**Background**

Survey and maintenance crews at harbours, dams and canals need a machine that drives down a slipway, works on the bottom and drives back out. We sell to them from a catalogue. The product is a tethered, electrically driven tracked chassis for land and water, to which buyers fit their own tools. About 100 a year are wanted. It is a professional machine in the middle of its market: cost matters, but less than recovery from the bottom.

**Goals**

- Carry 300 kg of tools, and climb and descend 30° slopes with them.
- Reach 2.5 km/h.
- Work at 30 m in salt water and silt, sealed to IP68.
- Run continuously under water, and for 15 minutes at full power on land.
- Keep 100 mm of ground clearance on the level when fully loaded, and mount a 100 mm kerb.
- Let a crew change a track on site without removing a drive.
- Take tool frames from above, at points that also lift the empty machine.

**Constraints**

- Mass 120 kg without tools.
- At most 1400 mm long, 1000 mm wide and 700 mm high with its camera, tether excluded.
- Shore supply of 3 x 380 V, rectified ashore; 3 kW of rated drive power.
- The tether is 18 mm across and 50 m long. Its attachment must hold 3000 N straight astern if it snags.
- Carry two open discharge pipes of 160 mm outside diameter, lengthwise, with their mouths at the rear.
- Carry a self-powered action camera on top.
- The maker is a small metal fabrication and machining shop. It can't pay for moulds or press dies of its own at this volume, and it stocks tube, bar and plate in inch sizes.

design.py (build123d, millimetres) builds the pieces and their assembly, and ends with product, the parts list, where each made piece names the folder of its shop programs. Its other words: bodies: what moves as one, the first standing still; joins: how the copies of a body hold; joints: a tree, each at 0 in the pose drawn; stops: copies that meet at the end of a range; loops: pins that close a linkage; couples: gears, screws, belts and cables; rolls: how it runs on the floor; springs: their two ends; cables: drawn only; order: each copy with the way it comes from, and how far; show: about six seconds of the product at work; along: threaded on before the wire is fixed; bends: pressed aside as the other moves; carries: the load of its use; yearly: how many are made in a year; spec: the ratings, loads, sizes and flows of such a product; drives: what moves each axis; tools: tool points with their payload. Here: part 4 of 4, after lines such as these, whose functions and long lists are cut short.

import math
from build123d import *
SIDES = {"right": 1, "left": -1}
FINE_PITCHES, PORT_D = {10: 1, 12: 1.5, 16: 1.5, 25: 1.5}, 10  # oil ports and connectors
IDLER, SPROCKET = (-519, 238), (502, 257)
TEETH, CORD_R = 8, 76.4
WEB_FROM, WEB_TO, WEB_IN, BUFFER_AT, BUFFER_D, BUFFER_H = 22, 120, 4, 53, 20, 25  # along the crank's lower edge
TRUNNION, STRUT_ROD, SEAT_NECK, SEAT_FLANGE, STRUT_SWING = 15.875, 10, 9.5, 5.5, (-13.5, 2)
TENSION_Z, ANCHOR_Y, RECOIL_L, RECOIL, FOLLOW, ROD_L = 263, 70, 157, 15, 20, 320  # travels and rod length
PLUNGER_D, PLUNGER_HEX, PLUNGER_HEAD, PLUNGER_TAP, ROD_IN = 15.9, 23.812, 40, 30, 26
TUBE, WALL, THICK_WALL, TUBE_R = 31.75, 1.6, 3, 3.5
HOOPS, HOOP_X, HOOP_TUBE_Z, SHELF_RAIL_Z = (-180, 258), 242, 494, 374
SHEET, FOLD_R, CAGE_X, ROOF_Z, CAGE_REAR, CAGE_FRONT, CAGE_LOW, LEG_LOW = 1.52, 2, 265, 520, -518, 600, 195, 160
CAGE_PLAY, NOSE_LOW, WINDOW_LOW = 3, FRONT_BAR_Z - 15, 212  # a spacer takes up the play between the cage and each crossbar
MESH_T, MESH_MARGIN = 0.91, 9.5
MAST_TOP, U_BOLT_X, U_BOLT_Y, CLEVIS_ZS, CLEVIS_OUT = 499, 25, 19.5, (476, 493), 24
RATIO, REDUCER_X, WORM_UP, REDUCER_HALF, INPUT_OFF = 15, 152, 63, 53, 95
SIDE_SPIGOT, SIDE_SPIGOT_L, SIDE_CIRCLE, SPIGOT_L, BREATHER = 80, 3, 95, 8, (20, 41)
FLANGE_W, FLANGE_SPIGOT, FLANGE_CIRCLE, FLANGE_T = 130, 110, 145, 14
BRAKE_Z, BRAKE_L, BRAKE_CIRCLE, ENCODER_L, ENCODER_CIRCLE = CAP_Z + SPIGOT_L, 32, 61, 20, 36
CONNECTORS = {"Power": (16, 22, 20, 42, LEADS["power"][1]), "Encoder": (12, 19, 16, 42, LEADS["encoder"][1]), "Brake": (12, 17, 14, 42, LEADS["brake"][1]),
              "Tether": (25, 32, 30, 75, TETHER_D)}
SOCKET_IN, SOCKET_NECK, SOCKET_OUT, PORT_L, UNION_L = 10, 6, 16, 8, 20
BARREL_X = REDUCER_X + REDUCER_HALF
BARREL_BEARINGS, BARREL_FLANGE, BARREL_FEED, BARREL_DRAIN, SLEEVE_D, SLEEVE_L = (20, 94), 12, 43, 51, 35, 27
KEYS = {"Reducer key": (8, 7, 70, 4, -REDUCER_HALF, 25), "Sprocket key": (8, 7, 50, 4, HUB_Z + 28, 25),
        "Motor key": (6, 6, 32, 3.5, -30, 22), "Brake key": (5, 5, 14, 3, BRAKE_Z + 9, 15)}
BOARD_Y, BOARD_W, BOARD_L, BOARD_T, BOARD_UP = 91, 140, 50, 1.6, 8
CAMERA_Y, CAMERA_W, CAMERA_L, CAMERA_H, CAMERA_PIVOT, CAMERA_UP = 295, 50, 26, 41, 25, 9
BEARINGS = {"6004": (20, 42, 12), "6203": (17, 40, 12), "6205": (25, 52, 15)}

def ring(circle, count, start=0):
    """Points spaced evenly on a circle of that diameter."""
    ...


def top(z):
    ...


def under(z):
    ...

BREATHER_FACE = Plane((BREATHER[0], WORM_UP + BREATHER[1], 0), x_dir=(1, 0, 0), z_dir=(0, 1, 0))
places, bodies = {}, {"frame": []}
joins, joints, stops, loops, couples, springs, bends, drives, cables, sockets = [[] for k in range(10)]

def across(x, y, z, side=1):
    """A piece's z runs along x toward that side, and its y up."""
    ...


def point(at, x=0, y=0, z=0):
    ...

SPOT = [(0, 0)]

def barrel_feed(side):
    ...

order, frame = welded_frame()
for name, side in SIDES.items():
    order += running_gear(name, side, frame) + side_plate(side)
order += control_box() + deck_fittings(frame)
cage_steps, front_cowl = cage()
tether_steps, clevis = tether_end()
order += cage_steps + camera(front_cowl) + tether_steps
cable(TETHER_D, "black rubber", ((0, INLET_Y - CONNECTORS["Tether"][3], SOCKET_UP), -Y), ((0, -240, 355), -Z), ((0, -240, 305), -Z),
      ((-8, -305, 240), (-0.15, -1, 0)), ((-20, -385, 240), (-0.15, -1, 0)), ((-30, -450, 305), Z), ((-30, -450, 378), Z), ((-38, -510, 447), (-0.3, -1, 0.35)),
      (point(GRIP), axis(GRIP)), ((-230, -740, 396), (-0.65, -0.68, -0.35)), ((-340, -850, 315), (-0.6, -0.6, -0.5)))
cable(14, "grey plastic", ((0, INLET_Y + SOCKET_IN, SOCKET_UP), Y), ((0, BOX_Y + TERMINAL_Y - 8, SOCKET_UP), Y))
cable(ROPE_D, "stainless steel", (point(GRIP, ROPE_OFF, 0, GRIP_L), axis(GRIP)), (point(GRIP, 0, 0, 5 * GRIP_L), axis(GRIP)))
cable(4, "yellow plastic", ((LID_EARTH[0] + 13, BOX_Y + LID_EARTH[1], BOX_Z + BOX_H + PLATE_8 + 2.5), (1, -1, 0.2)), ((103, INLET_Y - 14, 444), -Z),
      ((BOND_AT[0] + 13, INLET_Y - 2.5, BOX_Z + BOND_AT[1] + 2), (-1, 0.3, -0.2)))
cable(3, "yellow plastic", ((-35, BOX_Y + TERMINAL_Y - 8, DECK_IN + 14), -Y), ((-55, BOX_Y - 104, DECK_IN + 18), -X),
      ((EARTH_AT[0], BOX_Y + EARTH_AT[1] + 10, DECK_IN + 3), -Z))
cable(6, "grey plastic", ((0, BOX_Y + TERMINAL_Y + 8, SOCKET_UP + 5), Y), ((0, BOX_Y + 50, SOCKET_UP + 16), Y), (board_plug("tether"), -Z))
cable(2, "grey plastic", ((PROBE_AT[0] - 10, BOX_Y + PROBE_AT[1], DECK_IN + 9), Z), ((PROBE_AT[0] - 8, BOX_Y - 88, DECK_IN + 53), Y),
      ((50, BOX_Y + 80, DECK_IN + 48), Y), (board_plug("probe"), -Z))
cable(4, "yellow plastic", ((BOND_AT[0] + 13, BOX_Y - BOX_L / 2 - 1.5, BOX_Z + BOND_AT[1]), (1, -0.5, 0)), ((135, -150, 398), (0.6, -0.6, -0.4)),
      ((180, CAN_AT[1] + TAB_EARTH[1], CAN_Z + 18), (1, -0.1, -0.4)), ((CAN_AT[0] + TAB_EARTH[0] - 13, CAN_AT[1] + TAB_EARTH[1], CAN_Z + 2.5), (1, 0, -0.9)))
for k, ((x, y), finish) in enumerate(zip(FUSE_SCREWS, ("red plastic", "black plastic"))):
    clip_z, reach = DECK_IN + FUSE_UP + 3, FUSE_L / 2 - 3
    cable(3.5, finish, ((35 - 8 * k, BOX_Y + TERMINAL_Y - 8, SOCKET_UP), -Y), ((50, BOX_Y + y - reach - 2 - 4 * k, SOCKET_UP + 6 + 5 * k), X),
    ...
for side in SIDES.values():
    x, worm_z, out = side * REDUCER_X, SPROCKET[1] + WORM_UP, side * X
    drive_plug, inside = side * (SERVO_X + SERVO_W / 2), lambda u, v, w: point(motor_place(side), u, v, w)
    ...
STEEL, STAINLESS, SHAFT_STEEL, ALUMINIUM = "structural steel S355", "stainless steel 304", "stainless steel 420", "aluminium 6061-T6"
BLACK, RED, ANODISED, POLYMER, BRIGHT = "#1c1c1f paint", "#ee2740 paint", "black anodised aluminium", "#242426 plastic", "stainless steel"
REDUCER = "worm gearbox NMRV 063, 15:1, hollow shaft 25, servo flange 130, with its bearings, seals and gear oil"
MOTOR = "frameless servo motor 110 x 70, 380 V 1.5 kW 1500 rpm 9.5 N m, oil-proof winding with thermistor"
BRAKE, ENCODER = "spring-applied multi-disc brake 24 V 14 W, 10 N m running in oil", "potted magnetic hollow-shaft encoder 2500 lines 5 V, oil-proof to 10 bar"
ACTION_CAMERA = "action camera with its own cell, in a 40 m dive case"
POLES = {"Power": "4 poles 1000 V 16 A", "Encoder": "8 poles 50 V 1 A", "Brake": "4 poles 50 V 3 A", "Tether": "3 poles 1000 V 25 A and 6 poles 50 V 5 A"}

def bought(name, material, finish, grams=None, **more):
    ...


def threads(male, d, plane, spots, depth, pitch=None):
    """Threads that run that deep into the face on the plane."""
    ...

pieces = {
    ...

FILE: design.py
    "Reducer case": bought(REDUCER, "aluminium", "dark grey paint", 3900,
                           threads=threads(False, 8, top(REDUCER_HALF), ring(SIDE_CIRCLE, 4), 18) + threads(False, 8, under(-REDUCER_HALF), ring(SIDE_CIRCLE, 4), 18)
                           + threads(False, 8, Plane((-INPUT_OFF, WORM_UP, 0), z_dir=(-1, 0, 0)), ring(FLANGE_CIRCLE, 4, 45), 14)
                           + threads(False, PORT_D, BREATHER_FACE, SPOT, 10, FINE_PITCHES[PORT_D])),
    "Worm wheel": bought(REDUCER, "phosphor bronze", "bronze", 1600),
    "Worm": bought(REDUCER, "steel", "steel", 650),
    "Stator": bought(MOTOR, "steel", "copper", 3000),
    "Rotor": bought(MOTOR, "steel", "steel", 1150),
    "Brake": bought(BRAKE, "steel", "zinc steel", 650, threads=threads(False, 3, top(BRAKE_L), ring(ENCODER_CIRCLE, 2), 8)),
    "Brake disc": bought(BRAKE, "steel", "steel", 90),
    "Encoder": bought(ENCODER, "PBT-GF30", "black plastic", 40),
    "Encoder disc": bought(ENCODER, "aluminium", "aluminium", 6),
    "Compensator": bought("oil compensator with NBR bladder, 60 ml", "acetal (POM)", "black plastic", 160),
    "Motor compensator": bought("oil compensator with NBR bladder, 120 ml", "acetal (POM)", "black plastic", 240),
    **{name: bought(f"{kind}, taper thread M10 x 1, A4", STAINLESS, BRIGHT, threads=threads(True, PORT_D, top(0), SPOT, PORT_L, FINE_PITCHES[PORT_D]))
       for name, kind in (("Hose union", "union for 8 mm hose"), ("Hose tee", "run tee for 8 mm hose"), ("Port plug", "socket plug DIN 906"))},
    "Bump buffer": bought(f"rubber buffer {BUFFER_D} x {BUFFER_H}, CR 70 Shore A, stainless stud M6", "rubber CR", "black rubber", 16,
                          threads=threads(True, 6, top(0), SPOT, 12)),
    "Lid seal": bought("O-ring 270 x 3 NBR", "rubber NBR", "black rubber"),
    "Servo drive": bought("servo drive 111 x 76 x 30 for a 540 V DC link, 800 V at most, 5 A, 12 A peak, RS-485 and CANopen, safe torque off, cold plate",
                          "aluminium", "dark grey paint", 420),
    "Terminal block": bought("spring terminal block, 10 poles, 1000 V 24 A", "PA6", "grey plastic", 70),
    "Fuse block": bought("fuse clip block for 10 x 38, 2 poles with barriers, 1000 V DC 30 A", "PBT-GF30", "black plastic", 28),
    "Fuse": bought("fuse 10 x 38 gR, 16 A 1000 V DC", "glass", "white plastic", 8),
    "Leak probe": bought("leak probe, two electrodes", "PBT-GF30", "blue plastic", 4),
    "Earth lug": bought("ring cable lug M4, 2.5 mm2", "copper", "tin", 2),
    "Board spacer": bought("hexagon spacer M3 x 8, male and female", "brass", "brass",
                           threads=threads(True, 3, top(0), SPOT, 5) + threads(False, 3, top(BOARD_UP), SPOT, 6)),
    "Pipe band": bought("worm-drive hose clamp 160-180 x 12, A4", STAINLESS, BRIGHT, 55, flexible=True),
    "U-bolt": bought("square U-bolt M5 x 34 x 46, A4", STAINLESS, BRIGHT, threads=threads(True, 5, top(TUBE + 14), [(0, U_BOLT_Y), (0, -U_BOLT_Y)], 20)),
    "Tether grip": bought("break-out clamp for an 18 mm cable and a 4 mm rope, A4", STAINLESS, BRIGHT, 20),

    "Tether eye": bought("strength member of the tether, wire rope 4 mm 7 x 19, 8.3 kN, with a swaged eye", "stainless spring steel 301", BRIGHT),
    "Anode": bought("aluminium bar anode 96 x 26 x 15", "aluminium", "aluminium"),
    "Camera foot": bought("adhesive action-camera mount", "PC", "black plastic", threads=threads(False, 5, Plane.YZ.offset(-4.75), [(0, CAMERA_PIVOT)], 3.25)),
    "Camera case": bought(ACTION_CAMERA, "PC", "#d8d8de plastic", 45),
    "Camera": bought(ACTION_CAMERA, "ABS", "#38383c plastic", 60),
    "Camera latch": bought(ACTION_CAMERA, "PC", "black plastic", 4),
    "Thumb screw": bought("action-camera thumb screw M5", "PC", "black plastic", 8, threads=threads(True, 5, top(0), SPOT, 16)),
    "Rivet": {"bought": f"RIVET 3x{SHEET + MESH_T:g}", "finish": BRIGHT},
    "Tension rod": {"bought": f"ROD M16x{ROD_L}", "material": "stainless steel 316", "finish": "blackened steel"},
    **{f"Bearing {size} {side}": {"bought": f"BEARING {size}", "finish": BRIGHT} for size in BEARINGS for side in ("outer", "inner")},  # open, stainless
    **{name: bought("parallel key DIN 6885 A {} x {} x {}, A4".format(*key), STAINLESS, BRIGHT) for name, key in KEYS.items()},
    **{name: {"bought": f"ORING {name[7:]}x2.5", "material": "rubber NBR"} for name in places if name.startswith("O-ring")},
    "Face O-ring": {"bought": f"ORING {SIDE_SPIGOT}x1.5", "material": "rubber NBR"},
    "Wheel seal": bought("pressure shaft seal 30 x 42 x 6 NBR, 10 bar, with dust lip and stainless spring", "rubber NBR", "black rubber"),
    "Output lip seal": bought("pressure shaft seal 35 x 52 x 7 NBR, 10 bar, with stainless spring", "rubber NBR", "black rubber"),
    "Circlip 25": bought("circlip DIN 471 25 x 1.2, stainless", "stainless spring steel 301", BRIGHT, flexible=True),
    "Circlip 42": bought("circlip DIN 472 42 x 1.75, stainless", "stainless spring steel 301", BRIGHT, flexible=True),
    "Circlip 52": bought("circlip DIN 472 52 x 2, stainless", "stainless spring steel 301", BRIGHT, flexible=True),
    "E-clip 12": {"bought": "DIN6799 12", "finish": BRIGHT},
    **{f"{kind} socket": bought(f"keyed underwater bulkhead socket M{thread} x 1.5, {POLES[kind]}, IP68 30 bar", "PPS-GF40", "black plastic",
                                threads=threads(True, thread, top(0), SPOT, SOCKET_IN, FINE_PITCHES[thread])
                                + threads(True, lock, top(SOCKET_OUT), SPOT, SOCKET_OUT - SOCKET_NECK, 1.5))
       for kind, (thread, flats, lock, length, d) in CONNECTORS.items()},
    **{f"{kind} plug": bought(f"keyed underwater cable plug with locking sleeve M{lock}, {POLES[kind]}, IP68 30 bar", "PPS-GF40", "black plastic",
                              threads=threads(False, lock, top(SOCKET_OUT), SPOT, SOCKET_OUT - SOCKET_NECK, 1.5))
       for kind, (thread, flats, lock, length, d) in CONNECTORS.items()},
    "Beam plug": bought("tube plug 50.8 x 31.75", "HDPE", "black plastic"),
    "Post plug": bought("tube plug 31.75 x 31.75, for a wall of 3", "HDPE", "black plastic"),
    "Wave spring": bought("bearing wave spring 33 x 39, 3 free and 1.5 fitted, 70 N", "stainless spring steel 301", BRIGHT, 2),
    "Rivet nut M4": bought("blind rivet nut M4, flush head, A4", STAINLESS, BRIGHT, threads=threads(False, 4, top(0), SPOT, 10.5)),
    "Cage spacer": bought(f"spacer washer M4, 12 x {CAGE_PLAY}; 1 to 5 thick as the frame needs", "PA6", "black plastic"),
    "Washer M8": bought("large washer ISO 7093 M8, A4", STAINLESS, BRIGHT),
    # All screws and nuts are A4 stainless, some of them blackened; those in the drives and the running gear go in with thread-locker
    **{name: {"bought": f"{standard} {name.split()[-1]}", "material": "stainless steel 316", "finish": finish} for name in places
       for kind, standard, finish in (("Screw M", "ISO4762", BRIGHT), ("Button screw", "ISO7380", BRIGHT), ("Roof screw", "ISO7380", "blackened steel"),
                                      ("Thin nut", "ISO4035", "blackened steel"), ("Lock nut", "ISO7040", BRIGHT))
       if name.startswith(kind)},
}
pieces["Pipe"]["inside"] = "#ece8e0 plastic"
pieces["Tension plunger"]["threads"] = threads(False, 16, top(PLUNGER_HEAD), SPOT, PLUNGER_TAP)
pieces["Fixed trunnion"]["threads"] = threads(False, STRUT_ROD, Plane.YZ.offset(TRUNNION / 2), SPOT, TRUNNION)


def driving(right, left, seconds, more=None):
    return {"move": {"right drive": -360 * right, "left drive": -360 * left, "roll": math.pi * CORD_R * (right + left), **(more or {})}, "seconds": seconds}


product = {
    "name": "Tracked underwater robot chassis",
    "yearly": 100,
    "pieces": pieces,
    "bodies": bodies,
    "joins": joins,
    "joints": joints,
    "stops": stops,
    "loops": loops,
    "couples": couples,
    "springs": springs,
    "bends": bends,
    "drives": drives,
    # The payload's frame stands on the roof, on the four uprights, and is screwed to their caps by M8 at 484 x 438 in place of the roof screws.
    "tools": [{"on": frame["caps"][0], "at": [0, sum(HOOPS) / 2, ROOF_Z], "payload_kg": 300}],
    "carries": [{"on": frame["caps"], "newtons": 3000}],
    "cables": cables,
    "order": order,
    "rolls": {"along": [0, 1, 0], "wheels": []},
    "show": [driving(1.5, 1.5, 2.2), driving(1.9, 1.1, 0.9, {"camera tilt": -20}), driving(1.5, 1.5, 0.9), driving(0, 0, 2.2, {"camera tilt": 0})],
    # 520 high without the camera; the load is the drives' rated pull against a snagged tether, which its eye brings to the clevis
    "spec": {"size": [1220, 890, None], "grams": 120000, "volts": 380, "watts": 3000, "ip": 68,
             "loads": [{"on": clevis, "newtons": 3000, "way": [0, -1, 0]}],
             # Gear oil, a little above the sea's pressure, from each barrel's feed through the outer bearing to the inner seal
             "flows": [{"of": "oil", "bar": 0.3, "in": point(barrel_feed(side), z=2), "bore": 2,
                        "out": point(across(side * BARREL_X, *SPROCKET, side), 0, 21, BARREL_BEARINGS[1] + 16)} for side in SIDES.values()]},
}
